**Background**

Large radio-controlled cars, of about 1/6 scale, steer heavy front wheels through one strong servo. A maker of small geared drives wants such a steering servo for car builders and for owners replacing a failed one. It is a middle-priced product: cost matters, but so does surviving a season of driving.

**Goals**

- Steer against 1.77 N m for a whole run: 8 kg at 22.5 mm from the shaft.
- Give 3.5 N m at stall on 6 V for a few seconds. Links may attach anywhere from 12.5 to 22.5 mm from the shaft.
- Turn at 278°/s unloaded on 6 V.
- Travel 90° each way from centre. A fault that drives it past its travel at stall must do no damage.
- Keep free play at the shaft under 1°.
- Resist dust and splashes to IP54.
- Weigh no more than 190 g with arm and loose parts.

**Constraints**

- Volume is 20,000 a year.
- It drops into a 60 x 30 mm opening in a plate up to 4 mm thick, and is held by four screws on 68.6 x 18 mm through rubber bushes.
- It may reach 46 mm below the plate's upper face and be 75 mm high overall with its arm fitted.
- It takes existing steering arms: 8 mm spline, 15 teeth, M3 screw.
- The receiver supplies 6 to 8.4 V and position pulses through a three-way plug at 2.54 mm pitch, positive in the middle. The plug bears 3 A continuously and more for seconds.
- The maker's machines cannot finish a straight-flanked spline against a shoulder or cone.
- Assembly is by hand at benches. Parts that set motor polarity or centring must fit one way only.

## Design

## What the steering asks of the shaft

The hard case is stall with the link close in: 3.5 N m / 12.5 mm = 280 N sideways on the spline. Normal work is half that torque, but for a whole run, so it decides the heat.

The 30 mm opening limits the motor. A case 29 mm wide leaves room for a motor can of 24.4 mm. A brushed motor of that size, 27 mm long, gives 11,800 rpm and 27.8 mN m at 5.8 A. The reduction is 229:1, at which 278°/s (46.3 rpm) takes 10,600 rpm. A winding for just that speed would fall short by whatever gears and seal drag, about 4% for each mN m at the motor. With 1.03 ohm in the motor and 0.08 in the wiring, 6 V can drive 5.4 A and 25.9 mN m. The shaft turns at 309°/s free, and 2.6 mN m of drag still leaves 309 x (1 - 2.6/25.9) = 278°/s. At stall the board holds the current to 4.9 A, which gives 23.5 mN m. At 90% a mesh, four meshes give 23.5 mN m x 229 x 0.66 = 3.5 N m. That holds for a cold winding. At 80 K warmer it has 1.35 ohm, so 6 V drives only 4.2 A and 20.1 mN m: 3.0 N m.

## Getting 229:1 into 29 mm

| Choice | Alternative | Why it loses |
|---|---|---|
| Four spur meshes | Three | With the last at 2.83:1, the others need 9:1 each: 99 teeth, 40 mm across at module 0.4 |
| | Five | Another 10% lost: 3.2 N m at stall |
| Ball bearings on the output | Plain bores | 0.15 x 660 N x 5 mm = 0.5 N m lost at the upper one |
| Aluminium middle, nylon ends | All nylon | Conducts about 0.3 W/m K, so heat stays beside the motor |
| | All aluminium | Bosses and seats on several levels would each need machining |
| Splined rod with separate collar | One-piece shaft | The spline would end at a shoulder, which the shop cannot cut |

The gears stand on three upright axes along the centre line, at x = -13.8, -0.8 and 15.3 from the case's middle. The motor and the second wheel (21.7 mm across) each nearly fill the width, and both lie 13 mm from the middle pin. They therefore share an axis. The second wheel is a hat that turns over a dome, and the dome carries its lower bush above the motor pinion.

## Loads through the train

Flank pressure is Z√(F/(b·d)·(u+1)/u), with Z = 474 for steel pairs and 304 for brass on aluminium.

| Mesh | Module | Working face | Load on the wheel's teeth at stall | Flank pressure |
|---|---|---|---|---|
| 11:54 | 0.4 | 1.2 mm | 9.5 N | 450 MPa |
| 12:53 | 0.4 | 2.4 mm | 39 N | 970 MPa |
| 11:41 | 0.5 | 2.6 mm | 134 N | 1,630 MPa |
| 12:34 | 0.7 | 5.1 mm | 294 N | 1,440 MPa |

The last two meshes need case-hardened flanks, which I estimate bear 2,400 MPa at rest. Tempered steel, at an estimated 1,230 MPa, is enough for the second. Pinions have +0.4 profile shift, which keeps 11 teeth free of undercut. Wheels have -0.4, so centre distances stay standard.

The middle pin carries both loads of the third gear. Taken as point loads they bend it to about 880 MPa, so it is a hardened 2.5 mm roller. The second pinion has journals of its own, because its wheel hangs below the lower bush and would tilt on a short pin.

## Output shaft, stops and feedback

The bearings are a 10 x 19 x 5 above and a 7 x 14 x 5 below, 19.3 mm apart. The link pulls in the arm's blade, 14.2 mm above the upper one: 280 x 33.5 / 19.3 = 486 N. The wheel's tooth load adds up to 176 N. That makes 660 N against a static rating of 840; taken at the spline's tip it is 640 N. On 8.4 V an unlimited stall would reach 7.6 A and some 1,020 N, so the board limits current to 4.9 A.

A 3 mm peg under the output wheel meets hollowed lugs at ±100°, ten degrees past the travel. At 8.1 mm radius it takes 3.5 / 0.0081 = 430 N. That bends it to 490 MPa and presses the nylon at 36 MPa. The potentiometer sits under the shaft and turns with it, so gear play stays out of the reading. Its 220° cover the full 200° between the stops.

## Heat, and a case in four layers

Steering to and fro at 1.77 N m takes about 1.9 A rms: 1.9² x 1.03 = 3.7 W cold, and 4.9 W once the copper is 80 K warmer. The can stands in a cradle bored 0.05 mm clear a side and filled with paste. Flutes on three sides add about a tenth to the case's outside.

Bottom cover, aluminium case, gear deck and top cover are clamped by four 45 mm screws. Spigots locate the layers.

| Pieces | Material | Process and what it asks |
|---|---|---|
| Covers, gear deck, arm | PA6-GF30 | Injection moulded; draft, and seats formed to size |
| Middle case | Aluminium 6063-T6 | Extruded, sawn, milled, bored, anodised; one constant section, screw channels slit open for the die |
| Output shaft | Brass C360 | Drawn spline rod, turned and milled |
| Shaft collar | Brass C360 | Turned, broached right through |
| Output wheel, third wheel, second and third pinions | 16MnCr5 | Turned, hobbed, case-hardened; wheels broached, second pinion's journals ground |
| Second wheel, first pinion | 42CrMo4 | Turned and hobbed from tempered bar; wheel broached |
| First wheel | Aluminium 7075-T6 | Turned, broached, hobbed |
| Motor pinion | Brass C360 | Turned, reamed, hobbed |
| Pin bushes, third pinion's liner | Phosphor bronze | Turned, reamed |
| Case seals, grommet, mounting bushes | NBR | Compression moulded |
| Control board; its pad | FR4; foam | Etched and reflowed; die-cut |

Each pinion but the motor's has a turned-down toothed stub that is pressed into a matching hole in its wheel, so teeth carry the torque and not friction alone. Motor, potentiometer, ball bearings, pins, screws, O-rings and lead are bought.

## Water and wires

Each case joint has a moulded cord, squeezed 26%. O-rings seal the shaft and the four screws. The lead leaves through a grommet that hooks of the case hold from inside. Only 0.6 mm of it stands out, so the servo measures 59.7 mm there. The board lies at the bottom, with the motor's tags soldered straight into it; three wires and a keyed plug join the potentiometer.

## Assembly and service

1. Press bushes and lower bearing into the deck, then screw on motor and potentiometer. A pip in the can's third hole and off-centre ears let each fit one way only.
2. Lower this unit into the pasted case.
3. Slide the first gear in under the dome; add middle pin, second gear, output and third gear.
4. Fit the top cover with its bearing, bushes and O-ring.
5. From below, fit grommet and board, solder the motor's tags, and close with the bottom cover and four screws.

With the arm off, taking out the four screws frees the top cover for work on the gears. Changing the motor means unsoldering the board.

## Check against the brief

| Target | Verdict |
|---|---|
| 1.77 N m, 8 kg at 22.5 mm | Torque met: 11.8 of 20.1 mN m at the warm motor. Heat to be tested; I estimate 80 K in the winding, and the board, which lets go at 70 °C, must stay below that |
| 3.5 N m at stall | 3.5 calculated cold, no reserve; missed when warm, at 3.0. The motor needs a winding of 0.87 ohm or less with the same torque per ampere; then to be tested |
| 278°/s | 309°/s from the motor's free speed, before the drag of gears and seal; 278°/s is kept with up to 2.6 mN m of drag at the motor, or 2.0 when warm. Loss to be tested |
| ±90°, safe past the end | Travel met; the hardened peg holds a steady stall, at 490 of at least 1,500 MPa. The root of the nylon lugs, warm and moist, must still be worked out; impact to be tested |
| Play under 1° | Last two meshes give 0.19°; about 0.6° estimated with bores; to be tested |
| IP54 | To be tested |
| 190 g | Met: working figure 150 g, nearer 170 g when the pieces are added up |
| Opening 60 x 30 | Met: 59.7 x 29, with four holes on 68.6 x 18 mm for the rubber bushes; tipping the lead past a 4 mm plate to be tested |
| 46 below plate, 75 overall | Met: at most 41.4 and about 67 mm |
| Existing arms | Sizes met: 8 mm, 15 teeth, M3; fit of existing arms to be tested |
| Plug, 3 A | Met at 2.5 A under rated load; 4.9 A at stall for seconds, to be tested |
| One-way fitting | Met for motor, potentiometer, its plug and output wheel |
| Middle price | Not costed; pieces and tools must be priced for 20,000 a year before release |
| A season of driving | Not shown: shocks from the wheels must be worked out for upper bearing and teeth, and wear needs a life test |

The weak spots are the warm motor's stall torque, the upper bearing, at 79% of its static rating, and the brass-on-aluminium first mesh, whose wear needs a life test. The motor also holds its load only while powered, as there is no brake.

design.py (build123d, millimetres) builds the pieces and their assembly, and ends with product, the parts list, where each made piece names the folder of its shop programs. Its other words: bodies: what moves as one, the first standing still; joins: how the copies of a body hold; joints: a tree, each at 0 in the pose drawn; stops: copies that meet at the end of a range; couples: gears, screws, belts and cables; cables: drawn only; order: each copy with the way it comes from, and how far; show: about six seconds of the product at work; beside: lies by the product; part_of: the larger machine; yearly: how many are made in a year; spec: the ratings, loads, sizes and flows of such a product; drives: what moves each axis; tools: tool points with their payload. Part 1 of 2:

FILE: design.py
"""Large-scale steering servo: 59.1 x 29 x 54.9, four spur meshes, 229 : 1."""
import math

from build123d import *


# ---- Case. Heights are from the floor.
LENGTH, WIDTH, HEIGHT, CORNER_R = 59.1, 29, 54.9, 1.2
CASE_Z, DECK_Z, COVER_Z, ROOF_Z = 4, 33.5, 36, 52
DRAFT, ROOT_R = 0.75, 0.5  # of the mouldings
FIT, LIP_PLAY = 0.05, 0.1  # play a side: pilots and the motor in its cradle; moulded lips
SCREW_INSET, SCREW_D, SCREW_L, SCREW_HOLE, SCREW_PILOT = 3.6, 2.5, 45, 2.7, 2.1
SCREW_COLLAR_D, SCREW_COLLAR_T = 6, 0.6  # bears on 14 mm2 round the O-ring: 15 MPa at 220 N
SCREWS = [(i * (LENGTH / 2 - SCREW_INSET), j * (WIDTH / 2 - SCREW_INSET)) for i in (-1, 1) for j in (-1, 1)]
POST = 6.1  # corner posts, from the outer faces
SEAL_INSET, SEAL_W, SEAL_H, GROOVE_W, GROOVE_DEPTH, SEAL_R = 1.3, 0.8, 1, 1, 0.74, 1.5  # 26% squeeze, 85% fill
PIP_D, PIP_H, PIP_PITCH, SIDE_PIPS, END_PIPS = 1.1, 0.4, 15, 4, 2  # they wedge the seal in its groove
TRAY_INSET, DECK_POST, BASE_POST = 3.15, 7.25, 7.8  # room inside the deck and the bottom cover

# ---- Middle case
CASE_WALL, CASE_RECESS, SLIT_W, SLIT_L = 1.7, 2.3, 1.8, 4  # the slits open the screw channels, for the die
CRADLE_WALL, CRADLE_MOUTH, CRADLE_R = 1.15, 15, 1.2
FLUTE_PITCH, FLUTE_R, FLUTE_DEPTH, SIDE_FLUTES, END_FLUTES = 2.5, 0.7, 0.6, 19, 7
NOTCH_W, NOTCH_H = 7, 3.4  # lead exit
HOOK_T, HOOK_GAP = 1.2, 1.3  # two hooked ribs hold the grommet's flange, and their ends seat the board

# ---- Bottom cover
RELIEF, RELIEF_H = 5.6, 2.2
BASE_FLOOR, BASE_LIP, HEAD_ROOM = 1.6, 0.9, 6.3
SCREW_RING_CORD, SCREW_RING_SEAT, SCREW_RING_DEPTH = 0.7, 4.2, 0.55

# ---- Top cover
TAB_Z, TAB_T, TAB_SPAN, TAB_W = 41.4, 3.7, 76, 28
MOUNT_X, MOUNT_Y, MOUNT_D, MOUNT_SLOT = 68.6, 18, 4.8, 3.4  # 1/6 scale servo bay, 60 x 30 opening
TAB_RIB_PITCH, TAB_RIB_W, TAB_RIB_H = 6, 1.2, 1
KNEE_X, KNEE_R, EAVE_Z, BEVEL_RUN, BEVEL_DROP, COVER_DRAFT, EDGE_R = -16, 12, 48, 2.2, 1.7, 1.5, 0.5
CROWN_Z = 53.6  # top of the label hump and of the teardrop
HUMP_FRONT, HUMP_BACK, HUMP_FRONT_W, HUMP_BACK_W, HUMP_FRONT_R, HUMP_BACK_R, HUMP_DRAFT = -24.3, -6.5, 18, 24.2, 2.8, 1, 14
DROP_FOOT, DROP_TOP, DROP_TANGENT = (11.7, -3.3, 12), (11, -1.3, 9.8), 124  # radius, x and width of the neck's end
RING_D, RING_EDGE_R, SHAFT_HOLE = 18.4, 1.1, 10.2
COVER_WALL, ROOF_T, LIP_T, LEAD_IN, RIB_T, PILOT_POINT = 1.6, 1.6, 0.9, 3, 1.2, 0.7

# ---- Gear train: module, pinion teeth, wheel teeth
MESH_1, MESH_2, MESH_3, MESH_4 = (0.4, 11, 54), (0.4, 12, 53), (0.5, 11, 41), (0.7, 12, 34)
SHIFT, PRESSURE_ANGLE = 0.4, 20  # pinions +, wheels -
BACKLASH, FAST_BACKLASH = 0.014, 0.055  # off each gear; more off the first two wheels, which turn fast
OUT_X = 15.3
MID_X = OUT_X - MESH_4[0] * (MESH_4[1] + MESH_4[2]) / 2
END_X = MID_X - MESH_1[0] * (MESH_1[1] + MESH_1[2]) / 2
RATIO = math.prod(wheel / pinion for _, pinion, wheel in (MESH_1, MESH_2, MESH_3, MESH_4))
MOTOR_RPM, TRAVEL, OVERTRAVEL = 11800, 90, 10  # 11% over what 278 degrees/s takes, for drag; the stops lie beyond the travel: the braked motor runs on 5 degrees
PIN_D, MID_PIN_L, GEAR_BORE = 2.5, 17.8, 2.54
PRESS, KEYED_PRESS, PLASTIC_PRESS = 0.02, 0.04, 0.04  # interference on diameter: plain seats, toothed stubs, knurled bushes
SPLINE_PRESS, BEARING_PRESS = 0.08, 0.08  # the hard wheel sizes the brass spline; the bearings stay tight when the nylon swells
EDGE, CHAMFER = 0.15, 0.3  # broken edge; lead-in
FLOAT, GEAR_GAP = 0.3, 0.4  # end play of each gear and of the output; room between wheels that overlap
MOTOR_PINION_Z, MOTOR_PINION_L = 34.1, 2.3
FIRST_Z, FIRST_WHEEL_T, SECOND_WHEEL_T, THIRD_FACE, THIRD_WHEEL_T = 34.7, 1.2, 2.4, 5.5, 2.6
SECOND_Z = FIRST_Z + FIRST_WHEEL_T + GEAR_GAP
THIRD_Z = SECOND_Z + SECOND_WHEEL_T + GEAR_GAP
GEAR_TOP = THIRD_Z + THIRD_FACE + THIRD_WHEEL_T
HAT_H, HAT_D, HAT_BORE, HAT_TOP = 6.4, 11.8, 10, 2.3
SECOND_PINION_Z = SECOND_Z + HAT_H - HAT_TOP
DISH_D, DISH_DEPTH = 17.6, 1.3  # in the second wheel's underside
ARBOR_D, ARBOR_L = 2.49, 2.2  # the second pinion's two ground journals
LINER_D, LINER_BORE = 4, 2.52  # sized again with the same reamer once it is pressed in
STUB_1, STUB_2, STUB_3 = 5.2, 6, 9  # toothed stubs that drive the wheels
BUSH_D, BUSH_BORE, BUSH_L, BUSH_FLANGE_D, BUSH_FLANGE_T, BUSH_BOSS_D = 4.5, 2.51, 2.4, 5.5, 0.4, 7.5
BUSH_SEAT_DEPTH = BUSH_L - BUSH_FLANGE_T
BUSH_Z = GEAR_TOP + FLOAT
BOSS_Z = BUSH_Z + BUSH_FLANGE_T

# ---- Deck, motor and potentiometer
FLOOR_Z, FLOOR_T, DECK_LIP = 31.4, 1.9, 1.8
FLOOR_TOP = FLOOR_Z + FLOOR_T
DOME_D, DOME_CEILING, DOME_ROOF, DOME_WINDOW = 9.4, 36.8, 38.2, 1.7
FIRST_SLIDE = 2  # the first gear goes down this far off its axis, and slides in under the dome
HOUSING_WALL, LUG_X = 2, 5.5
MOTOR_D, MOTOR_L, MOTOR_BOSS_D, MOTOR_BOSS_H, MOTOR_SHAFT_D, MOTOR_HOLES = 24.4, 27, 6.35, 1.5, 2, 17
MOTOR_KEY, MOTOR_KEY_D, MOTOR_KEY_H = (6, -4), 2.2, 1.2  # a pip in the can's third hole sets the motor's polarity
MOTOR_TAIL_D, TAG_PITCH, TAG_W, TAG_T, TAG_PROUD = 7, 17, 1.9, 0.5, 0.9
ARMATURE_D, ARMATURE_L, COMMUTATOR_D, COMMUTATOR_L, MOTOR_END = 15.6, 13, 5, 5, 4
MOTOR_SCREW_D, MOTOR_SCREW_L, MOTOR_TAP_DEPTH = 2.5, 5, 3.9
POT_D, POT_TOP, POT_H, POT_EAR_T, POT_BUSH_D, POT_BUSH_H, POT_SHAFT_D, POT_FLAT = 13, 26.5, 6.9, 1.2, 6, 1.2, 4, 1
POT_Z = POT_TOP - POT_H
POT_EARS = [(2.5, side * 9.2) for side in (-1, 1)]  # off the axis, so that it fits one way round
POT_SCREW_D, POT_SCREW_L, POT_PILOT, POT_PILOT_DEPTH, POT_BOSS_D, POT_TAG_L, POT_TAG_X = 2.2, 6.5, 1.8, 5.9, 4.6, 3, 4.5

# ---- Output. At stall with the link in the arm's inner hole the upper bearing takes 640 N of its 840, the lower 330 of its 510.
UPPER_BEARING, LOWER_BEARING = (10, 19, 5), (7, 14, 5)  # 6800 and 687
JOURNAL_PLAY = 0.01  # the outer rings are pressed into cover and deck; the shaft slides into the inner rings
RING_GAP, RING_RELIEF = 0.1, 0.2  # between a bearing's rings; in a seat's floor, clear of the inner ring
UPPER_Z, LOWER_Z = GEAR_TOP + GEAR_GAP, FLOOR_TOP - LOWER_BEARING[2]  # undersides of the two bearings
OUT_FACE, OUT_TOP = 5.4, THIRD_Z + THIRD_FACE - GEAR_GAP
OUT_Z = OUT_TOP - OUT_FACE
LIGHTENING_D, LIGHTENING_R, LIGHTENING_HOLES = 3.8, 7.4, 6  # in the wheel's web
SHAFT_Z, SHAFT_TOP, TIP_CHAMFER = LOWER_Z + RING_RELIEF, 63, 0.6
KEY_FLAT, SHOULDER_D, BOND_GAP, SPLINE_RELIEF = 3.6, 10.8, 0.02, 0.16
COLLAR_D, COLLAR_Z, COLLAR_TIP_D, COLLAR_TOP = 9.8, 54.6, 7.8, 55.8  # the bearing passes clear over the collar, on which the O-ring seals
SPLINE_D, SPLINE_ROOT, SPLINE_TEETH = 8, 7, 15  # 8 mm, 15-tooth large-scale servo spline
SPLINE_MODULE, SPLINE_ANGLE = 0.5, 30  # flanks as ISO 4156: tooth and groove are equally wide on the pitch circle
THREAD_D, THREAD_PITCH, THREAD_DEPTH, THREAD_DRILL_DEPTH = 3, 0.5, 7, 9  # M3 for the arm screw
KEY_L, KEY_R, KEY_DEPTH = 5, 0.8, 3.4  # D-shaped socket for the potentiometer
PEG_D, PEG_L, PEG_R, PEG_SUNK = 3, 10, 8.1, 5  # hangs under the wheel, and takes 430 N at stall
PEG_HOLE = PEG_D - PRESS
SHAFT_RING_CORD, SHAFT_RING_SEAT = 1, 11.45

# ---- Board and lead
BOARD_T, BOARD_PLAY = 1, 0.3
BOARD_Z = CASE_Z - BOARD_T
LEAD_X, WIRE_PITCH, LEAD_HOLE, TAG_HOLE = 13.5, 2.54, 1.1, 2.4
SENSE_X, SENSE_Y, SENSE_PITCH, SENSE_HOLE = 17.4, -8.3, 1.5, 0.7
SOCKET_SIZE, SOCKET_WALL, SENSOR_PLUG_H = (6, 3.5, 4.5), 0.5, 4.6  # JST ZH, three ways
PAD_L, PAD_W, PAD_T, PAD_R, PAD_X = 42, 8, 2, 2, 4  # presses the board against the motor's tail and the two hooks
WIRE_D, SENSE_D = 1.3, 0.8  # 22 and 28 AWG
GROMMET_FLANGE, GROMMET_RIM, GROMMET_NOSE, LEAD_WEB, LEAD_GRIP = 1.2, 1, 0.6, 0.6, 0.2  # the short nose lets the servo tip into a bay of 60
GROMMET_W, GROMMET_H = 7.9, 3.95  # the free neck: the notch squeezes it 11% and 14%, onto the lead
PLUG_L, PLUG_W, PLUG_T, PLUG_AT, PLUG_TURN = 14, 8, 2.7, (92, -56), 222  # three-way servo plug, 2.54 pitch

# ---- Loose parts
ARM_HUB_D, ARM_HUB_H, ARM_T, ARM_TIP_X, ARM_TIP_D, ARM_ROOT_R, ARM_EDGE_R = 12.5, 9.5, 3.5, 25.3, 6.4, 0.7, 0.4
ARM_HOLE_D, ARM_FIRST_HOLE, ARM_HOLE_PITCH, ARM_HOLES = 3, 12.5, 5, 3
ARM_MARKS, ARM_MARK_D, ARM_MARK_DEPTH = [(26.2, 0), (9, 3), (9, -3)], 2.6, 0.1  # ejector marks
ARM_SOCKET, ARM_GRIP, ARM_SCREW_HOLE, ARM_HEAD_D, ARM_HEAD_DEPTH = 6.5, 0.03, 3.2, 6.2, 1.2  # it grips the spline by 0.03 a side
ARM_AT, ARM_SCREW_AT, ARM_SCREW_TURN, ARM_SCREW_L = (20.6, -34.5), (-25.2, -36.4), 172, 6
MOUNT_BUSH_FLANGE, MOUNT_BUSH_FLANGE_T, MOUNT_BUSH_NECK, MOUNT_BUSH_BORE, MOUNT_BUSH_H = 7.2, 2, 5, 2.8, 5  # the neck grips in the tab's hole
MOUNT_BUSHES = [(17.4, -50.7), (17.1, -62), (-0.9, -50.7), (-1.1, -62.6)]

UP = (Align.CENTER, Align.CENTER, Align.MIN)
DOWN = (Align.CENTER, Align.CENTER, Align.MAX)


# ---------------------------------------------------------------- Sketches and sections
def polar(r, angle, x=0):
    return (x + r * math.cos(math.radians(angle)), r * math.sin(math.radians(angle)))


def level(sketch, z):
    return sketch.moved(Pos(0, 0, z))


def outline(inset=0, r=CORNER_R):
    with BuildSketch() as plan:
        RectangleRounded(LENGTH - 2 * inset, WIDTH - 2 * inset, r)
    return plan.sketch


def room(inset, post, r=1.6, post_r=2.2):
    """The plan inside a wall, with a post left in each corner."""
    with BuildSketch() as plan:
        Rectangle(LENGTH - 2 * inset, WIDTH - 2 * post)
        Rectangle(LENGTH - 2 * post, WIDTH - 2 * inset)
        inner = [v for v in plan.vertices() if abs(v.X) < LENGTH / 2 - post + 0.01 and abs(v.Y) < WIDTH / 2 - post + 0.01]
        outer = [v for v in plan.vertices() if v not in inner]
        fillet(inner, post_r)
        fillet([v for v in plan.vertices() if any(v.distance_to(o) < 0.01 for o in outer)], r)
    return plan.sketch


def seal_groove():
    with BuildSketch() as plan:
        add(outline(SEAL_INSET - GROOVE_W / 2, SEAL_R + GROOVE_W / 2))
        add(outline(SEAL_INSET + GROOVE_W / 2, SEAL_R - GROOVE_W / 2), mode=Mode.SUBTRACT)
    return plan.sketch


def disc(d, x=0, y=0):
    with BuildSketch() as plan:
        with Locations((x, y)):
            Circle(d / 2)
    return plan.sketch


def section(points):
    """A half section in radius and height, to revolve; or a side view in x and z."""
    with BuildSketch(Plane.XZ) as side:
        Polygon(*points, align=None)
    return side.sketch


def plain_bore(d, length, edge=EDGE):
    """The inside of a turned section, from top to bottom, with both mouths broken."""
    return [(d / 2 + edge, length), (d / 2, length - edge), (d / 2, edge), (d / 2 + edge, 0)]


class Gear:
    """An involute spur gear with a tooth on +x."""

    def __init__(self, module, teeth, shift, backlash=BACKLASH):
        self.module, self.teeth, self.shift, self.backlash = module, teeth, shift, backlash
        self.pitch = module * teeth / 2
        self.base = self.pitch * math.cos(math.radians(PRESSURE_ANGLE))
        self.tip = self.pitch + module * (1 + shift)
        self.root = self.pitch - module * (1.25 - shift)

    def half(self, r):
        """Half the angle that a tooth spans at radius r."""
        pressure, there = math.radians(PRESSURE_ANGLE), math.acos(min(1, self.base / r))
        thickness = self.module * (math.pi / 2 + 2 * self.shift * math.tan(pressure)) - self.backlash
        return math.degrees(thickness / (2 * self.pitch) + math.tan(pressure) - pressure - math.tan(there) + there)

    def sketch(self):
        foot, top, step = max(self.base, self.root + 0.35 * self.module), self.tip + 0.05 * self.module, 360 / self.teeth
        with BuildSketch() as plan:
            with BuildLine():
                for a in (k * step for k in range(self.teeth)):
                    for side in (-1, 1):
                        ThreePointArc(*[polar(r, a + side * self.half(r)) for r in (foot, (foot + top) / 2, top)])
                    Line(polar(top, a - self.half(top)), polar(top, a + self.half(top)))
                    ThreePointArc(polar(foot, a + self.half(foot)), polar(self.root, a + step / 2), polar(foot, a + step - self.half(foot)))
            make_face()
        return plan.sketch

    def socket(self, stub_d):
        """Corners of the broached hole that grips this pinion's stub."""
        low, high = self.root + 0.55 * self.module, (stub_d - KEYED_PRESS) / 2
        flank = [(r, self.half(r)) for r in (low, high)]
        tooth = [(r, -a) for r, a in flank] + [(high, 0)] + flank[::-1]
        return [polar(r, k * 360 / self.teeth + a) for k in range(self.teeth) for r, a in tooth]


(MOTOR_PINION, FIRST_WHEEL), (FIRST_PINION, SECOND_WHEEL), (SECOND_PINION, THIRD_WHEEL), (THIRD_PINION, OUTPUT_WHEEL) = [
    (Gear(m, pinion, SHIFT), Gear(m, wheel, -SHIFT, backlash))
    for (m, pinion, wheel), backlash in ((MESH_1, FAST_BACKLASH), (MESH_2, FAST_BACKLASH), (MESH_3, BACKLASH), (MESH_4, BACKLASH))]


def meshed(wheel, angle, pinion, toward):
    """How a pinion stands to mesh with a wheel at that angle; it lies in the direction toward."""
    return (toward + 180 + 180 / pinion.teeth - (angle - toward) * wheel.teeth / pinion.teeth) % (360 / pinion.teeth)


THIRD_TURN = meshed(OUTPUT_WHEEL, 0, THIRD_PINION, 180)
SECOND_TURN = meshed(THIRD_WHEEL, THIRD_TURN, SECOND_PINION, 180)
FIRST_TURN = meshed(SECOND_WHEEL, SECOND_TURN, FIRST_PINION, 0)
MOTOR_TURN = meshed(FIRST_WHEEL, FIRST_TURN, MOTOR_PINION, 180)


def spline(grow=0, tip_d=SPLINE_D, root_d=SPLINE_ROOT):
    """The straight-flanked serration, moved outward by grow."""
    pitch_r, lean = SPLINE_MODULE * SPLINE_TEETH / 2, math.tan(math.radians(SPLINE_ANGLE))
    flank = [(r, 90 / SPLINE_TEETH - math.degrees((r - pitch_r) * lean / r)) for r in (root_d / 2, tip_d / 2)]
    tooth = [(r, -a) for r, a in flank] + flank[::-1]
    with BuildSketch() as plan:
        Polygon(*[polar(r + grow, k * 360 / SPLINE_TEETH + a) for k in range(SPLINE_TEETH) for r, a in tooth], align=None)
    return plan.sketch


# ---------------------------------------------------------------- Case
CRADLE_D, LEAD_WALL_X = MOTOR_D + 2 * FIT, LENGTH / 2 - CASE_WALL
HOOK_Y = NOTCH_W / 2 + GROMMET_RIM + LIP_PLAY


def case_profile(cradle_d=CRADLE_D):
    """The extruded section: fluted on three sides, with the motor's cradle, four screw channels and two hooks."""
    toe_x, back_x = LEAD_WALL_X - HOOK_GAP, LEAD_WALL_X - HOOK_GAP - HOOK_T
    with BuildSketch() as hooks:
        Polygon((LEAD_WALL_X, HOOK_Y + HOOK_T), (back_x, HOOK_Y + HOOK_T), (back_x, NOTCH_W / 2), (toe_x, NOTCH_W / 2),
                (toe_x, HOOK_Y), (LEAD_WALL_X, HOOK_Y), align=None)
        fillet([v for v in hooks.vertices() if v.X < LEAD_WALL_X - 0.01], 0.3)
        mirror(about=Plane.XZ)
    with BuildSketch() as bay:
        add(room(CASE_WALL, POST, r=0.8))
        add(disc(CRADLE_D + 2 * CRADLE_WALL, END_X), mode=Mode.SUBTRACT)
        with Locations((END_X, 0)):
            Rectangle(LENGTH, WIDTH, align=(Align.MAX, Align.CENTER), mode=Mode.SUBTRACT)
        fillet(bay.vertices().group_by(Axis.X)[0], CRADLE_R)
        add(hooks.sketch, mode=Mode.SUBTRACT)
    with BuildSketch() as plan:
        add(outline())
        add(bay.sketch, mode=Mode.SUBTRACT)
        add(disc(cradle_d, END_X), mode=Mode.SUBTRACT)
        with Locations((CASE_WALL - LENGTH / 2, 0)):
            RectangleRounded(MOTOR_D / 2, CRADLE_MOUTH, 0.4, align=(Align.MIN, Align.CENTER), mode=Mode.SUBTRACT)
        with Locations(SCREWS):
            Circle(SCREW_HOLE / 2, mode=Mode.SUBTRACT)
        with Locations([(x, y - math.copysign(SLIT_L / 2, y)) for x, y in SCREWS]):
            Rectangle(SLIT_W, SLIT_L, mode=Mode.SUBTRACT)
        with Locations((0, FLUTE_DEPTH - FLUTE_R - WIDTH / 2)):
            with GridLocations(FLUTE_PITCH, 0, SIDE_FLUTES, 1):
                Circle(FLUTE_R, mode=Mode.SUBTRACT)
        with GridLocations(LENGTH + 2 * (FLUTE_R - FLUTE_DEPTH), FLUTE_PITCH, 2, END_FLUTES):
            Circle(FLUTE_R, mode=Mode.SUBTRACT)
    return plan.sketch


def cradle_recess():
    """The lower recess, which spares the hooks.."""
    with BuildSketch() as plan:
        add(room(CASE_WALL, POST))
        split(bisect_by=Plane.YZ.offset(END_X + CRADLE_D / 2 + 4), keep=Keep.BOTTOM)
        fillet(plan.vertices().group_by(Axis.X)[-1], 1.6)
    return plan.sketch


def make_middle_case():
    """The cradle is bored to the motor, whose heat it takes through a film of paste."""
    height = DECK_Z - CASE_Z
    with BuildPart() as case:
        extrude(case_profile(), height)
        for recess in (cradle_recess(), level(room(CASE_WALL, POST), height - CASE_RECESS)):  # for the bottom cover and the deck
            extrude(recess, CASE_RECESS, mode=Mode.SUBTRACT)
        with Locations((LENGTH / 2, 0, 0)):
            Box(3 * CASE_WALL, NOTCH_W, NOTCH_H, align=UP, mode=Mode.SUBTRACT)
    return case.part


def tray(floor, post):
    """The room inside the bottom cover and the deck."""
    with BuildPart() as hollow:
        extrude(level(room(TRAY_INSET, post, r=0.8, post_r=3.2), floor), CASE_Z + DECK_LIP, taper=-DRAFT)
        fillet(hollow.edges().group_by(Axis.Z)[0], ROOT_R)
    return hollow.part


def make_bottom_cover():
    with BuildSketch() as reliefs:
        with GridLocations(LENGTH, WIDTH, 2, 2):
            RectangleRounded(2 * RELIEF, 2 * RELIEF, 1.5)
        with Locations(SCREWS):
            Circle(HEAD_ROOM / 2)
    with BuildPart() as cover:
        extrude(level(outline(), CASE_Z), CASE_Z, dir=(0, 0, -1), taper=1)
        chamfer(cover.edges().group_by(Axis.Z)[0], CHAMFER)
        extrude(reliefs.sketch, RELIEF_H, mode=Mode.SUBTRACT)
        extrude(level(room(CASE_WALL + LIP_PLAY, POST + LIP_PLAY), CASE_Z), BASE_LIP)
        chamfer(cover.edges().group_by(Axis.Z)[-1], CHAMFER)
        add(tray(BASE_FLOOR, BASE_POST), mode=Mode.SUBTRACT)
        with Locations((LENGTH / 2, 0, CASE_Z)):  # gap in the lip for the grommet and the hooks
            Box(2 * POST, 2 * (HOOK_Y + HOOK_T + BOARD_PLAY), BASE_LIP, align=UP, mode=Mode.SUBTRACT)
        with Locations((END_X, 0, CASE_Z)):  # and for the motor
            Cylinder(MOTOR_D / 2 + BOARD_PLAY, BASE_LIP, align=UP, mode=Mode.SUBTRACT)
            Box(MOTOR_D / 2, WIDTH, BASE_LIP, align=UP, mode=Mode.SUBTRACT)
        extrude(level(seal_groove(), CASE_Z - GROOVE_DEPTH), GROOVE_DEPTH, mode=Mode.SUBTRACT)
        with Locations([(x, y, RELIEF_H) for x, y in SCREWS]):
            Cylinder(SCREW_HOLE / 2, CASE_Z, align=UP, mode=Mode.SUBTRACT)
            Cylinder(SCREW_RING_SEAT / 2, SCREW_RING_DEPTH, align=UP, mode=Mode.SUBTRACT)
    return cover.part


def make_case_seal():
    """An upright oval cord moulded to the shape of its groove."""
    with BuildPart() as seal:
        path = outline(SEAL_INSET, SEAL_R).wire()
        with BuildSketch(Plane(path @ 0, x_dir=(0, 0, 1), z_dir=path % 0)):
            Ellipse(SEAL_H / 2, SEAL_W / 2)
        sweep(path=path)
        with GridLocations(PIP_PITCH, WIDTH - 2 * SEAL_INSET, SIDE_PIPS, 2):
            Cylinder(PIP_D / 2, PIP_H)
        with GridLocations(LENGTH - 2 * SEAL_INSET, PIP_PITCH, 2, END_PIPS):
            Cylinder(PIP_D / 2, PIP_H)
    return seal.part


def dome_room():
    """The motor's pilot and the room over its pinion, in the deck's coordinates; wider on the open side, to form the boss's underside."""
    with BuildPart() as hollow:
        with Locations((END_X, 0, FLOOR_Z - DECK_Z)):
            Cone(BUSH_BOSS_D / 2 + 3 * FIT, BUSH_BOSS_D / 2 + FIT, DOME_CEILING - FLOOR_Z, align=UP)
        split(bisect_by=Plane.YZ.offset(END_X + DOME_WINDOW))
        with Locations((END_X, 0, FLOOR_Z - DECK_Z)):
            Cone(MOTOR_BOSS_D / 2 + 1.5 * FIT, MOTOR_BOSS_D / 2 - FIT / 2, DOME_CEILING - FLOOR_Z, align=UP)
    return hollow.part


def ring_wall(bore, outside):
    """Of a ball bearing's rings."""
    return (outside - bore) / 7


def bearing_seat(bore, outside, width, depth):
    """Half section of a moulded seat, from its mouth at 0: a lead-in, the press, a shoulder for the outer ring only."""
    r, shoulder = (outside - BEARING_PRESS) / 2, outside / 2 - ring_wall(bore, outside)
    return [(0, 0), (r + CHAMFER, 0), (r, CHAMFER), (r, depth), (shoulder, depth), (shoulder - RING_RELIEF, depth + RING_RELIEF)]


def bush_seat(depth):
    """The core pin of a bush's seat, from its mouth at 0 upward."""
    r = BUSH_D / 2
    with BuildPart() as pin:
        revolve(section([(0, 0), (r + EDGE, 0), (r, EDGE), (r, depth), (0, depth)]), Axis.Z)
    return pin.part


def stop_lugs():
    """Each cradles the stop peg and leans on the side wall, clear of the bearing's and the first wheel's way in.."""
    angle = TRAVEL + OVERTRAVEL
    peg = Location((*polar(PEG_R, angle, OUT_X), 0), (0, 0, angle))
    with BuildSketch() as plan:
        with Locations((LUG_X, PEG_R - PEG_D)):
            Rectangle(OUT_X - LUG_X, WIDTH / 2 - TRAY_INSET + 0.5 - PEG_R + PEG_D, align=(Align.MIN, Align.MIN))
        with Locations(peg * Pos(0, -LIP_PLAY)):
            Circle(PEG_D / 2 + LIP_PLAY, mode=Mode.SUBTRACT)
            Rectangle(4 * PEG_D, 2 * PEG_D, align=(Align.CENTER, Align.MAX), mode=Mode.SUBTRACT)
        add(disc(LOWER_BEARING[1] + 2 * (CHAMFER + FIT), OUT_X), mode=Mode.SUBTRACT)
        add(disc(2 * (FIRST_WHEEL.tip + EDGE), MID_X + FIRST_SLIDE), mode=Mode.SUBTRACT)
        mirror(about=Plane.XZ)
    return plan.sketch


def make_gear_deck():
    """Only its rim shows. The origin lies on the face that seats on the middle case; all seats are moulded to size."""
    under, floor, rim, pot_seat = FLOOR_Z - DECK_Z, FLOOR_TOP - DECK_Z, COVER_Z - DECK_Z, POT_TOP - DECK_Z
    mid_boss, end_boss = FIRST_Z - BUSH_FLANGE_T - DECK_Z, SECOND_PINION_Z - BUSH_FLANGE_T - DECK_Z
    with BuildPart() as dome:  # carries the second gear's lower bush over the motor pinion; open toward the first wheel
        extrude(level(disc(DOME_D, END_X), floor), DOME_ROOF - FLOOR_TOP, taper=1)
        split(bisect_by=Plane.YZ.offset(END_X + DOME_WINDOW), keep=Keep.BOTTOM)
        extrude(level(disc(BUSH_BOSS_D, END_X), DOME_CEILING - DECK_Z), end_boss - DOME_CEILING + DECK_Z, taper=DRAFT)
    with BuildPart() as deck:
        extrude(outline(), rim, taper=DRAFT)
        extrude(level(room(SEAL_INSET + GROOVE_W / 2, POST), rim), DECK_LIP)  # a fitted spigot: the cover's four drafted posts wedge on it
        chamfer(deck.edges().group_by(Axis.Z)[-1], CHAMFER)
        extrude(room(CASE_WALL + LIP_PLAY, POST + LIP_PLAY), under)
        chamfer(deck.edges().group_by(Axis.Z)[0], CHAMFER)
        add(tray(floor, DECK_POST), mode=Mode.SUBTRACT)
        for z in (0, rim - GROOVE_DEPTH):
            extrude(level(seal_groove(), z), GROOVE_DEPTH, mode=Mode.SUBTRACT)
        add(dome.part)
        extrude(level(disc(BUSH_BOSS_D, MID_X), floor), mid_boss - floor)
        extrude(level(stop_lugs(), floor), rim + DECK_LIP - floor, dir=(0, 0, 1), taper=DRAFT)
        extrude(level(disc(LOWER_BEARING[1] + 2 * HOUSING_WALL, OUT_X), pot_seat), under - pot_seat, taper=-DRAFT)
        for x, y in POT_EARS:
            extrude(level(disc(POT_BOSS_D, OUT_X + x, y), pot_seat), under - pot_seat, taper=-DRAFT)
            extrude(level(disc(POT_PILOT, OUT_X + x, y), pot_seat), POT_PILOT_DEPTH, mode=Mode.SUBTRACT)
        extrude(level(disc(MOTOR_KEY_D, END_X + MOTOR_KEY[0], MOTOR_KEY[1]), under), -MOTOR_KEY_H, taper=5)
        add(dome_room(), mode=Mode.SUBTRACT)
        with Locations([Location((x, 0, z), (180, 0, 0)) for x, z in ((END_X, end_boss), (MID_X, mid_boss))]):
            add(bush_seat(BUSH_SEAT_DEPTH), mode=Mode.SUBTRACT)
        seat = bearing_seat(*LOWER_BEARING, LOWER_BEARING[2])
        pilot = [(POT_BUSH_D / 2 + FIT, seat[-1][1]), (POT_BUSH_D / 2 + FIT, floor - pot_seat), (0, floor - pot_seat)]
        revolve(section([(OUT_X + r, floor - depth) for r, depth in seat + pilot]), Axis((OUT_X, 0, 0), (0, 0, 1)), mode=Mode.SUBTRACT)
        with Locations([*SCREWS, (END_X, -MOTOR_HOLES / 2), (END_X, MOTOR_HOLES / 2)]):
            Hole(SCREW_HOLE / 2)
    return deck.part


def roof(inset=0):
    """The cover's side view: flat on top, blending into a slope at the motor end, bevelled at the shaft end."""
    slope, end = (ROOF_Z - EAVE_Z) / (KNEE_X + LENGTH / 2), LENGTH / 2 + 1
    top = ROOF_Z - inset - COVER_Z
    bevel_x = LENGTH / 2 - BEVEL_RUN - 0.4 * inset
    with BuildSketch(Plane.XZ) as side:
        Polygon((-end, -1), (end, -1), (end, top - (end - bevel_x) * BEVEL_DROP / BEVEL_RUN), (bevel_x, top),
                (KNEE_X + 0.15 * inset, top), (-end, top - slope * (end + KNEE_X + 0.15 * inset)), align=None)
        fillet(side.vertices().group_by(Axis.Y)[-1].sort_by(Axis.X)[0], KNEE_R - inset)
    return side.sketch


def hump(grow):
    """The label hump's plan, grown from its top outline."""
    with BuildSketch() as plan:
        Polygon((HUMP_FRONT - grow, -HUMP_FRONT_W / 2 - grow), (HUMP_BACK + grow, -HUMP_BACK_W / 2 - grow),
                (HUMP_BACK + grow, HUMP_BACK_W / 2 + grow), (HUMP_FRONT - grow, HUMP_FRONT_W / 2 + grow), align=None)
        fillet(plan.vertices().group_by(Axis.X)[0], max(HUMP_FRONT_R + grow, 1))
        fillet(plan.vertices().group_by(Axis.X)[-1], max(HUMP_BACK_R + grow, 1))
    return plan.sketch


def teardrop(r, neck_x, neck_w):
    with BuildSketch() as plan:
        with BuildLine():
            ThreePointArc(polar(r, -DROP_TANGENT, OUT_X), polar(r, 0, OUT_X), polar(r, DROP_TANGENT, OUT_X))
            for side in (-1, 1):
                TangentArc(polar(r, side * DROP_TANGENT, OUT_X), (neck_x, side * neck_w / 2), tangent=polar(1, side * (DROP_TANGENT + 90)))
            Line((neck_x, neck_w / 2), (neck_x, -neck_w / 2))
        make_face()
    return plan.sketch


def screw_pilot(depth):
    """A pointed core pin, 1 deeper at least than the screw goes.."""
    r = SCREW_PILOT / 2
    with BuildPart() as pin:
        revolve(section([(0, 0), (r, 0), (r, LEAD_IN), (r - 0.1, depth - PILOT_POINT), (r - 0.1 - PILOT_POINT, depth), (0, depth)]), Axis.Z)
    return pin.part


def make_top_cover():
    """The origin lies on the rim that seats on the deck; all seats are moulded to size."""
    tab, top, crown, boss = TAB_Z - COVER_Z, ROOF_Z - COVER_Z, CROWN_Z - COVER_Z, BOSS_Z - COVER_Z
    eave, post_r = EAVE_Z - COVER_Z, POST - SCREW_INSET
    with BuildPart() as hollow:
        lean = top * math.tan(math.radians(DRAFT))
        loft([room(COVER_WALL, POST, 1.6, post_r), level(room(COVER_WALL + lean, POST + lean, 1.6 - lean, post_r + lean), top)], ruled=True)
        extrude(roof(ROOF_T), WIDTH, both=True, mode=Mode.INTERSECT)
        extrude(level(hump(-ROOF_T + 0.4), eave - 2), crown - ROOF_T - eave + 2, taper=2)
        for x, d in ((END_X, BUSH_BOSS_D), (MID_X, BUSH_BOSS_D), (OUT_X, UPPER_BEARING[1] + 2 * COVER_WALL)):
            extrude(level(disc(d, x), boss), crown - boss, taper=-1, mode=Mode.SUBTRACT)
        with BuildSketch(Plane.XY.offset(boss + 0.3)):  # ribs that tie the bosses to each other and to the walls
            with Locations((END_X, 0)):
                Rectangle(LENGTH / 2 - END_X, RIB_T, align=(Align.MIN, Align.CENTER))
            with Locations((END_X, 0), (MID_X, 0), (OUT_X, 0)):
                Rectangle(RIB_T, WIDTH)
        extrude(amount=crown - boss, taper=-DRAFT, mode=Mode.SUBTRACT)
    with BuildPart() as tabs:
        with BuildSketch(Plane.XY.offset(tab)):
            RectangleRounded(TAB_SPAN, TAB_W, 0.5)
        extrude(amount=TAB_T, taper=1)
        with BuildSketch(Plane.XY.offset(tab + TAB_T)):
            with GridLocations(0, TAB_RIB_PITCH, 1, 2):
                SlotOverall(MOUNT_X + 0.4, TAB_RIB_W)
        extrude(amount=TAB_RIB_H, taper=5)
        fillet(tabs.edges().group_by(Axis.Z)[-1], 0.4)
        with BuildSketch(Plane.XY.offset(tab)):
            with GridLocations(MOUNT_X, MOUNT_Y, 2, 2):
                Circle(MOUNT_D / 2)
            with GridLocations(TAB_SPAN, MOUNT_Y, 2, 2):
                Rectangle(TAB_SPAN - MOUNT_X, MOUNT_SLOT)
        extrude(amount=TAB_T, taper=-DRAFT, mode=Mode.SUBTRACT)
    with BuildPart() as cover:
        extrude(level(outline(), tab), top - tab + 1, taper=COVER_DRAFT)
        extrude(roof(), WIDTH, both=True, mode=Mode.INTERSECT)
        fillet([e for e in cover.edges() if e.bounding_box().min.Z > tab + 1], EDGE_R)
        extrude(level(outline(), tab), tab, dir=(0, 0, -1), taper=DRAFT)
        chamfer(cover.edges().group_by(Axis.Z)[0], 0.25)
        add(tabs.part)
        loft([level(hump((crown - eave) * math.tan(math.radians(HUMP_DRAFT))), eave), level(hump(0), crown)], ruled=True)
        fillet(cover.edges().group_by(Axis.Z)[-1], EDGE_R)
        loft([level(teardrop(*DROP_FOOT), top), level(teardrop(*DROP_TOP), crown)], ruled=True)
        extrude(level(disc(RING_D, OUT_X), crown), HEIGHT - CROWN_Z)
        fillet(cover.edges().group_by(Axis.Z)[-1], RING_EDGE_R)
        add(hollow.part, mode=Mode.SUBTRACT)
        seat = [(r, boss + depth) for r, depth in bearing_seat(*UPPER_BEARING, UPPER_Z + UPPER_BEARING[2] - BOSS_Z)]
        gland_r, gland, hole_r, lip = SHAFT_RING_SEAT / 2, seat[-1][1], SHAFT_HOLE / 2, HEIGHT - LIP_T - COVER_Z
        revolve(section([*seat, (gland_r + EDGE, gland), (gland_r, gland + EDGE), (gland_r, lip), (hole_r, lip),
                         (hole_r, lip + LIP_T - 0.2), (hole_r + 0.2, lip + LIP_T), (0, lip + LIP_T)]).moved(Pos(OUT_X, 0)),
                Axis((OUT_X, 0, 0), (0, 0, 1)), mode=Mode.SUBTRACT)
        for x, outside in ((END_X, crown), (MID_X, top)):  # bush seats, cored up to the roof
            add(bush_seat(outside - ROOF_T - boss).moved(Pos(x, 0, boss)), mode=Mode.SUBTRACT)
        for x, y in SCREWS:  # stepped pilot holes
            extrude(disc(SCREW_HOLE, x, y), LEAD_IN, taper=1, mode=Mode.SUBTRACT)
            add(screw_pilot((ROOF_Z - ROOF_T if x > 0 else RELIEF_H + SCREW_L + 1) - COVER_Z).moved(Pos(x, y)), mode=Mode.SUBTRACT)
    return cover.part


def grommet_slot(reach):
    """The way of the flat lead through the grommet."""
    with BuildPart() as slot:
        with BuildSketch(Plane.YZ.offset(-CASE_WALL / 2 - GROMMET_FLANGE)):
            with Locations((0, NOTCH_H / 2)):
                Rectangle(2 * WIRE_D, LEAD_WEB)
                with GridLocations(WIRE_D, 0, 3, 1):
                    Circle((WIRE_D - LEAD_GRIP) / 2)
        extrude(amount=reach)
    return slot.part


def make_grommet():
    """Drawn free."""
    with BuildPart() as grommet:
        with Locations((-(CASE_WALL + GROMMET_FLANGE) / 2, 0)):
            Box(GROMMET_FLANGE, NOTCH_W + 2 * GROMMET_RIM, NOTCH_H + 2 * GROMMET_RIM, align=UP)
        fillet(grommet.edges().filter_by(Axis.X).group_by(Axis.Z)[-1], GROMMET_RIM)
        Box(CASE_WALL, GROMMET_W, GROMMET_H, align=UP)
        with BuildSketch(Plane.YZ.offset(CASE_WALL / 2)):
            with Locations((0, NOTCH_H / 2)):
                SlotOverall(NOTCH_W - 0.4, NOTCH_H - 0.3)
        extrude(amount=GROMMET_NOSE, taper=3)
        add(grommet_slot(2 * NOTCH_W), mode=Mode.SUBTRACT)
    return grommet.part


# ---------------------------------------------------------------- Gears
def pinion_outside(gear, length, stub_d=0, stub_l=0, stub_up=False):
    """A pinion's blank from bottom to top, with its stub at one end."""
    stub = [(stub_d / 2 - EDGE, 0), (stub_d / 2, EDGE), (stub_d / 2, stub_l), (gear.tip, stub_l)] if stub_d else [(gear.tip - EDGE, 0), (gear.tip, EDGE)]
    points = stub + [(gear.tip, length - EDGE), (gear.tip - EDGE, length)]
    return [(r, length - z) for r, z in points[::-1]] if stub_up else points


FIRST_PINION_L, SECOND_PINION_L, THIRD_PINION_L = THIRD_Z - FIRST_Z, GEAR_TOP - SECOND_PINION_Z, GEAR_TOP - THIRD_Z
ARBOR_TOP = 2 * ARBOR_L + SECOND_PINION_L + FLOAT
MOTOR_PINION_BLANK = pinion_outside(MOTOR_PINION, MOTOR_PINION_L)
FIRST_PINION_BLANK = pinion_outside(FIRST_PINION, FIRST_PINION_L, STUB_1, FIRST_WHEEL_T)
SECOND_PINION_BLANK = [(ARBOR_D / 2 - CHAMFER, 0), (ARBOR_D / 2, CHAMFER), (ARBOR_D / 2, ARBOR_L),
                       *[(r, ARBOR_L + z) for r, z in pinion_outside(SECOND_PINION, SECOND_PINION_L, STUB_2, HAT_TOP)],
                       (ARBOR_D / 2, ARBOR_L + SECOND_PINION_L), (ARBOR_D / 2, ARBOR_TOP - CHAMFER), (ARBOR_D / 2 - CHAMFER, ARBOR_TOP)]
THIRD_PINION_BLANK = pinion_outside(THIRD_PINION, THIRD_PINION_L, STUB_3, THIRD_WHEEL_T, stub_up=True)
FIRST_WHEEL_BLANK = [(FIRST_WHEEL.tip, 0), *pinion_outside(FIRST_WHEEL, FIRST_WHEEL_T)[2:]]  # the collet grips its plain edge
THIRD_WHEEL_BLANK = pinion_outside(THIRD_WHEEL, THIRD_WHEEL_T)
SECOND_WHEEL_BLANK = [*pinion_outside(SECOND_WHEEL, SECOND_WHEEL_T), (HAT_D / 2, SECOND_WHEEL_T), (HAT_D / 2, HAT_H - CHAMFER), (HAT_D / 2 - CHAMFER, HAT_H)]
SECOND_WHEEL_HOLLOW = [(HAT_BORE / 2, HAT_H - HAT_TOP), (HAT_BORE / 2, DISH_DEPTH), (DISH_D / 2, DISH_DEPTH), (DISH_D / 2, 0)]
OUTPUT_WHEEL_BLANK = pinion_outside(OUTPUT_WHEEL, OUT_FACE)


def spur_gear(gear, blank, bore=0):
    length = blank[-1][1]
    with BuildPart() as part:
        revolve(section(blank + (plain_bore(bore, length) if bore else [(0, length), (0, 0)])), Axis.Z)
        extrude(gear.sketch(), length, mode=Mode.INTERSECT)
    return part.part


def wheel(gear, blank, socket, recess=((0, 0),)):
    length = blank[-1][1]
    with BuildPart() as part:
        revolve(section([*blank, (0, length), *recess]), Axis.Z)
        extrude(gear.sketch(), length, mode=Mode.INTERSECT)
        with BuildSketch():
            Polygon(*socket, align=None)
        extrude(amount=length, mode=Mode.SUBTRACT)
    return part.part


def make_motor_pinion():
    return spur_gear(MOTOR_PINION, MOTOR_PINION_BLANK, MOTOR_SHAFT_D)


def make_first_pinion():
    return spur_gear(FIRST_PINION, FIRST_PINION_BLANK, GEAR_BORE)


def make_second_pinion():
    """Cut on its own arbor, which runs in a bush at each end."""
    return spur_gear(SECOND_PINION, SECOND_PINION_BLANK)


def make_third_pinion():
    return spur_gear(THIRD_PINION, THIRD_PINION_BLANK, LINER_D)


def make_first_wheel():
    return wheel(FIRST_WHEEL, FIRST_WHEEL_BLANK, FIRST_PINION.socket(STUB_1))


def make_second_wheel():
    """Hat-shaped: it covers the dome."""
    return wheel(SECOND_WHEEL, SECOND_WHEEL_BLANK, SECOND_PINION.socket(STUB_2), [(0, HAT_H - HAT_TOP), *SECOND_WHEEL_HOLLOW])


def make_third_wheel():
    return wheel(THIRD_WHEEL, THIRD_WHEEL_BLANK, THIRD_PINION.socket(STUB_3))


def keyed_spline():
    """The wheel's hole. Its flat faces the peg, so the wheel goes on one way only, whichever face is up."""
    with BuildSketch() as plan:
        add(spline(-SPLINE_PRESS / 2, root_d=SPLINE_ROOT + SPLINE_RELIEF))  # it passes clear over the foot
        split(bisect_by=Plane.YZ.offset(KEY_FLAT), keep=Keep.BOTTOM)
    return plan.sketch


LIGHTENING = [polar(LIGHTENING_R, 360 * (k + 1) / (LIGHTENING_HOLES + 1)) for k in range(LIGHTENING_HOLES)]  # the peg takes the last place


def make_output_wheel():
    with BuildPart() as part:
        add(spur_gear(OUTPUT_WHEEL, OUTPUT_WHEEL_BLANK))
        extrude(keyed_spline(), OUT_FACE, mode=Mode.SUBTRACT)
        with Locations((PEG_R, 0)):
            Hole(PEG_HOLE / 2)
        with Locations(LIGHTENING):
            Hole(LIGHTENING_D / 2)
    return part.part


SHAFT_L, FOOT_L, FOOT_R = SHAFT_TOP - SHAFT_Z, FLOOR_TOP - SHAFT_Z, (LOWER_BEARING[0] - JOURNAL_PLAY) / 2
SHAFT_FOOT = [(FOOT_R - CHAMFER, 0), (FOOT_R, CHAMFER), (FOOT_R, FOOT_L), (SPLINE_D / 2 - EDGE, FOOT_L), (SPLINE_D / 2 + EDGE, FOOT_L + 2 * EDGE)]
SHAFT_TIP = [(SPLINE_D / 2 + EDGE, SHAFT_L - TIP_CHAMFER - EDGE), (SPLINE_D / 2 - TIP_CHAMFER, SHAFT_L)]
JOURNAL_D, JOURNAL_Z, JOURNAL_TOP = UPPER_BEARING[0] - JOURNAL_PLAY, UPPER_Z - FLOAT, UPPER_Z + UPPER_BEARING[2] - 2 * FLOAT
COLLAR_BLANK = [(d / 2, z - OUT_TOP) for d, z in (
    (SHOULDER_D - 2 * EDGE, OUT_TOP), (SHOULDER_D, OUT_TOP + EDGE), (SHOULDER_D, JOURNAL_Z), (JOURNAL_D, JOURNAL_Z), (JOURNAL_D, JOURNAL_TOP),
    (COLLAR_D, JOURNAL_TOP + CHAMFER), (COLLAR_D, COLLAR_Z), (COLLAR_TIP_D, COLLAR_TOP))]


def make_shaft_collar():
    """The upper journal and the O-ring's land. A piece of its own, as no cutter of the spline could stop at its cone"""
    with BuildPart() as collar:
        revolve(section([(0, 0), *COLLAR_BLANK, (0, COLLAR_TOP - OUT_TOP)]), Axis.Z)
        extrude(spline(BOND_GAP), COLLAR_TOP - OUT_TOP, mode=Mode.SUBTRACT)
    return collar.part


def pot_socket():
    """Grips the potentiometer's shaft between its flat and its back, and takes it one way round only.."""
    with BuildSketch() as plan:
        with Locations((POT_FLAT, 0)):
            Rectangle(POT_SHAFT_D / 2 + POT_FLAT, KEY_L, align=(Align.MAX, Align.CENTER))
        fillet(plan.vertices().group_by(Axis.X)[-1], KEY_R)
        fillet(plan.vertices().group_by(Axis.X)[0], POT_SHAFT_D / 2)
    return plan.sketch


def make_output_shaft():
    """From drawn spline rod."""
    with BuildPart() as shaft:
        extrude(spline(), SHAFT_L)
        revolve(section([(0, 0), *SHAFT_FOOT, *SHAFT_TIP, (0, SHAFT_L)]), Axis.Z, mode=Mode.INTERSECT)
        with Locations((KEY_FLAT, 0, 0)):  # the wheel is pressed up to this flat's end
            Box(SPLINE_D, SPLINE_D, OUT_TOP - SHAFT_Z, align=(Align.MIN, Align.CENTER, Align.MIN), mode=Mode.SUBTRACT)
        extrude(pot_socket(), KEY_DEPTH, mode=Mode.SUBTRACT)
        with Locations((0, 0, SHAFT_L)):
            CounterSinkHole(THREAD_D / 2, THREAD_D / 2 + 0.2, THREAD_DEPTH, 90)
            Hole((THREAD_D - THREAD_PITCH) / 2, THREAD_DRILL_DEPTH)
    return shaft.part


LINER_R, BUSH_R = (LINER_D + PRESS) / 2, (BUSH_D + PLASTIC_PRESS) / 2
LINER_BLANK = [(LINER_R, 0), (LINER_R, THIRD_PINION_L - EDGE), (LINER_R - EDGE, THIRD_PINION_L)]
BUSH_BLANK = [(BUSH_FLANGE_D / 2, 0), (BUSH_FLANGE_D / 2, BUSH_FLANGE_T), (BUSH_R, BUSH_FLANGE_T), (BUSH_R, BUSH_L - EDGE), (BUSH_R - EDGE, BUSH_L)]


def make_pinion_liner():
    with BuildPart() as liner:
        revolve(section(LINER_BLANK + plain_bore(LINER_BORE, THIRD_PINION_L)), Axis.Z)
    return liner.part


def make_pin_bush():
    """The shank is knurled; drawn smooth"""
    with BuildPart() as bush:
        revolve(section(BUSH_BLANK + plain_bore(BUSH_BORE, BUSH_L)), Axis.Z)
    return bush.part


# ---------------------------------------------------------------- Board
LEAD_PADS = [(LEAD_X, k * WIRE_PITCH) for k in (-1, 0, 1)]  # ground, positive, signal
SENSE_PADS = [(SENSE_X + k * SENSE_PITCH, SENSE_Y) for k in (-1, 0, 1)]  # 5 V, wiper, ground
TAG_PADS = [(END_X, k * TAG_PITCH / 2) for k in (1, -1)]


def board_outline():
    return room(TRAY_INSET + BOARD_PLAY, BASE_POST + BOARD_PLAY, r=0.5, post_r=3.4)


def make_control_board():
    with BuildPart() as board:
        extrude(board_outline(), BOARD_T)
        for pads, d in ((LEAD_PADS, LEAD_HOLE), (SENSE_PADS, SENSE_HOLE), (TAG_PADS, TAG_HOLE)):
            with Locations(pads):
                Hole(d / 2)
    return board.part

def make_board_pad():
    with BuildPart() as pad:
        with BuildSketch():
            RectangleRounded(PAD_L, PAD_W, PAD_R)
        extrude(amount=PAD_T)
    return pad.part


# ---------------------------------------------------------------- Loose parts
def make_arm():
    """Lies with its spline socket up; the blade points along +x."""
    hub_r, tip_r = ARM_HUB_D / 2, ARM_TIP_D / 2
    tangent = math.degrees(math.acos((hub_r - tip_r) / ARM_TIP_X))
    with BuildSketch() as blade:
        with BuildLine():
            ThreePointArc(polar(hub_r, tangent), polar(hub_r, 180), polar(hub_r, -tangent))
            Line(polar(hub_r, -tangent), polar(tip_r, -tangent, ARM_TIP_X))
            ThreePointArc(polar(tip_r, -tangent, ARM_TIP_X), polar(tip_r, 0, ARM_TIP_X), polar(tip_r, tangent, ARM_TIP_X))
            Line(polar(tip_r, tangent, ARM_TIP_X), polar(hub_r, tangent))
        make_face()
    with BuildPart() as plate:
        extrude(blade.sketch, ARM_T, taper=DRAFT)
        fillet(plate.edges().group_by(Axis.Z)[-1], ARM_EDGE_R)
    with BuildPart() as arm:
        waist = hub_r - 0.1
        with BuildSketch(Plane.XZ) as hub:
            with BuildLine():
                Polyline((waist + ARM_ROOT_R, ARM_T), (waist + ARM_ROOT_R, ARM_T - 1), (0, ARM_T - 1), (0, ARM_HUB_H),
                         (waist - 0.08, ARM_HUB_H), (waist, ARM_T + ARM_ROOT_R))
                RadiusArc((waist, ARM_T + ARM_ROOT_R), (waist + ARM_ROOT_R, ARM_T), -ARM_ROOT_R)
            make_face()
            fillet(hub.vertices().group_by(Axis.Y)[-1].sort_by(Axis.X)[-1], ARM_EDGE_R)
        revolve(axis=Axis.Z)
        extrude(blade.sketch, ARM_HUB_H + 1, taper=DRAFT, mode=Mode.INTERSECT)
        add(plate.part)
        socket = [(-1.5 * ARM_GRIP, ARM_SOCKET), (-0.5 * ARM_GRIP, CHAMFER), (CHAMFER / 2, 0)]  # floor, throat, chamfered mouth
        loft([level(spline(grow, SPLINE_D + SPLINE_RELIEF, SPLINE_ROOT + SPLINE_RELIEF), ARM_HUB_H - depth) for grow, depth in socket], ruled=True, mode=Mode.SUBTRACT)
        with Locations(Location((0, 0, 0), (180, 0, 0))):
            CounterBoreHole(ARM_SCREW_HOLE / 2, ARM_HEAD_D / 2, ARM_HEAD_DEPTH)
        for k in range(ARM_HOLES):
            extrude(disc(ARM_HOLE_D, ARM_FIRST_HOLE + k * ARM_HOLE_PITCH), ARM_T, taper=-DRAFT, mode=Mode.SUBTRACT)
        with Locations([(x, y, ARM_T - ARM_MARK_DEPTH) for x, y in ARM_MARKS]):
            Cylinder(ARM_MARK_D / 2, 1, align=UP, mode=Mode.SUBTRACT)
    return arm.part


def make_mounting_bush():
    with BuildPart() as bush:
        Cylinder(MOUNT_BUSH_FLANGE / 2, MOUNT_BUSH_FLANGE_T, align=UP)
        fillet(bush.edges().group_by(Axis.Z)[-1], CHAMFER)
        Cylinder(MOUNT_BUSH_NECK / 2, MOUNT_BUSH_H, align=UP)
        fillet(bush.edges().group_by(Axis.Z)[-1], CHAMFER)
        Hole(MOUNT_BUSH_BORE / 2)
    return bush.part


# ---------------------------------------------------------------- Bought parts
def make_motor():
    """Steel can with its front face at z = 0, a boss at each end and two pointed solder tags.."""
    tail = FLOOR_Z - MOTOR_L - CASE_Z
    with BuildPart() as motor:
        Cylinder(MOTOR_D / 2, MOTOR_L, align=DOWN)
        fillet(motor.edges().filter_by(GeomType.CIRCLE), 0.8)
        Cylinder(MOTOR_BOSS_D / 2, MOTOR_BOSS_H, align=UP)
        with Locations((0, 0, -MOTOR_L)):
            Cylinder(MOTOR_TAIL_D / 2, tail, align=DOWN)
            with GridLocations(0, TAG_PITCH, 1, 2):
                Box(TAG_W, TAG_T, tail + BOARD_T + TAG_PROUD, align=DOWN)
        chamfer(motor.edges().group_by(Axis.Z)[0].filter_by(Axis.Y), 0.6)
        with Locations((0, 0, -MOTOR_L)):
            Cylinder(MOTOR_SHAFT_D / 2 + FIT, MOTOR_L + MOTOR_BOSS_H, align=UP, mode=Mode.SUBTRACT)
        with Locations((0, 0, -MOTOR_END)):
            Cylinder(ARMATURE_D / 2 + 0.3, MOTOR_L - 1.5 * MOTOR_END, align=DOWN, mode=Mode.SUBTRACT)
        with Locations((0, -MOTOR_HOLES / 2), (0, MOTOR_HOLES / 2), MOTOR_KEY):
            Cylinder(MOTOR_SCREW_D / 2, MOTOR_TAP_DEPTH, align=DOWN, mode=Mode.SUBTRACT)
    return motor.part


def make_motor_rotor():
    """Three-pole armature and commutator."""
    with BuildPart() as shaft:
        with BuildSketch(Plane.XY.offset(-MOTOR_END - 1)):
            Circle(ARMATURE_D / 2)
            with PolarLocations(ARMATURE_D / 2, 3):
                Rectangle(ARMATURE_D / 2, 1.5, mode=Mode.SUBTRACT)
        extrude(amount=-ARMATURE_L)
        with Locations((0, 0, -MOTOR_END - 1 - ARMATURE_L)):
            Cylinder(COMMUTATOR_D / 2, COMMUTATOR_L, align=DOWN)
        with Locations((0, 0, MOTOR_PINION_Z - FLOOR_Z)):
            Cylinder(MOTOR_SHAFT_D / 2, MOTOR_PINION_Z - FLOOR_Z + MOTOR_L - 2 * FIT, align=DOWN)
            Cylinder((MOTOR_SHAFT_D + PRESS) / 2, MOTOR_PINION_L, align=UP)
        chamfer(shaft.edges().group_by(Axis.Z)[-1], 0.2)
    return shaft.part


def make_potentiometer():
    """Body with two ears at its face, a pilot bush and three tags.."""
    with BuildPart() as pot:
        Cylinder(POT_D / 2, POT_H, align=UP)
        Cylinder(POT_BUSH_D / 2, POT_H + POT_BUSH_H, align=UP)
        chamfer(pot.edges().group_by(Axis.Z)[-1], CHAMFER)
        with BuildSketch(Plane.XY.offset(POT_H)):
            SlotCenterPoint((POT_EARS[0][0], 0), POT_EARS[0], POT_BOSS_D)
        extrude(amount=-POT_EAR_T)
        with Locations(POT_EARS):
            Hole(POT_SCREW_D / 2 + 0.1)
        with Locations([(POT_TAG_X, k * WIRE_PITCH) for k in (-1, 0, 1)]):
            Box(0.4, 1.2, POT_TAG_L, align=DOWN)
        with Locations((0, 0, POT_EAR_T)):
            Cylinder(POT_SHAFT_D / 2 + FIT, POT_H + POT_BUSH_H, align=UP, mode=Mode.SUBTRACT)
    return pot.part


def make_potentiometer_shaft():
    """Its D-shaped end keys into the output shaft.."""
    shoulder = SHAFT_Z - FLOAT - POT_Z
    with BuildPart() as shaft:
        with Locations((0, 0, POT_EAR_T + FIT)):
            Cylinder(POT_SHAFT_D / 2, shoulder + KEY_DEPTH - POT_EAR_T - FIT, align=UP)
        with Locations((POT_FLAT + POT_SHAFT_D / 2, 0, shoulder)):
            Box(POT_SHAFT_D, POT_SHAFT_D, KEY_DEPTH, align=UP, mode=Mode.SUBTRACT)
        chamfer(shaft.edges().group_by(Axis.Z)[-1], CHAMFER)
    return shaft.part


def sensor_plug_plan(play):
    """Keyed by a rib on one side."""
    length, width = (size - 2 * (SOCKET_WALL - play) for size in SOCKET_SIZE[:2])
    with BuildSketch() as plan:
        Rectangle(length, width)
        with Locations((SENSE_PITCH, width / 2)):
            Rectangle(1 + 2 * play, 2 * SOCKET_WALL)
    return plan.sketch


def make_sensor_socket():
    """Shrouded header with three solder tails; the contacts are left out"""
    with BuildPart() as socket:
        Box(*SOCKET_SIZE, align=UP)
        extrude(level(sensor_plug_plan(FIT), SOCKET_SIZE[2] / 3), SOCKET_SIZE[2], mode=Mode.SUBTRACT)
        with GridLocations(SENSE_PITCH, 0, 3, 1):
            Cylinder(SENSE_HOLE / 2 - 0.1, BOARD_T + TAG_PROUD, align=DOWN)
    return socket.part


def make_sensor_plug():
    """Crimped on the potentiometer's three wires.."""
    with BuildPart() as plug:
        extrude(sensor_plug_plan(0), SENSOR_PLUG_H)
        chamfer(plug.edges().group_by(Axis.Z)[0], 0.2)
    return plug.part


def bearing_ring(bore, outside, width):
    """Balls, cage and shields are drawn as part of the outer ring"""
    with BuildPart() as ring:
        Cylinder(outside / 2, width, align=UP)
        Hole(bore / 2)
        chamfer(ring.edges().filter_by(GeomType.CIRCLE), 0.1)
    return ring.part


def inner_ring(bore, outside, width):
    return bearing_ring(bore, bore + 2 * ring_wall(bore, outside), width)


def outer_ring(bore, outside, width):
    return bearing_ring(bore + 2 * (ring_wall(bore, outside) + RING_GAP), outside, width)


def dowel(d, length):
    with BuildPart() as pin:
        Cylinder(d / 2, length, align=UP)
        chamfer(pin.edges().filter_by(GeomType.CIRCLE), d / 10)
    return pin.part


def o_ring(bore, cord):
    with BuildPart() as ring:
        Torus((bore + cord) / 2, cord / 2)
    return ring.part


def pan_screw(d, length, head_d, head_h, pointed=False):
    tip = [(0.1 * d, -length), (d / 2, 0.8 * d - length)] if pointed else [(0.38 * d, -length), (d / 2, 0.12 * d - length)]
    with BuildPart() as screw:
        with BuildSketch(Plane.XZ):
            with BuildLine():
                Polyline((0.28 * head_d, head_h), (0, head_h), (0, -length), *tip, (d / 2, 0), (head_d / 2, 0), (head_d / 2, 0.45 * head_h))
                RadiusArc((head_d / 2, 0.45 * head_h), (0.28 * head_d, head_h), -0.7 * head_h)
            make_face()
        revolve(axis=Axis.Z)
        for turn in (0, 90):  # cross recess
            extrude(section([(-0.28 * head_d, head_h), (-0.1 * d, 0.2 * head_h), (0.1 * d, 0.2 * head_h), (0.28 * head_d, head_h)]).rotate(Axis.Z, turn),
                    0.12 * d, both=True, mode=Mode.SUBTRACT)
    return screw.part
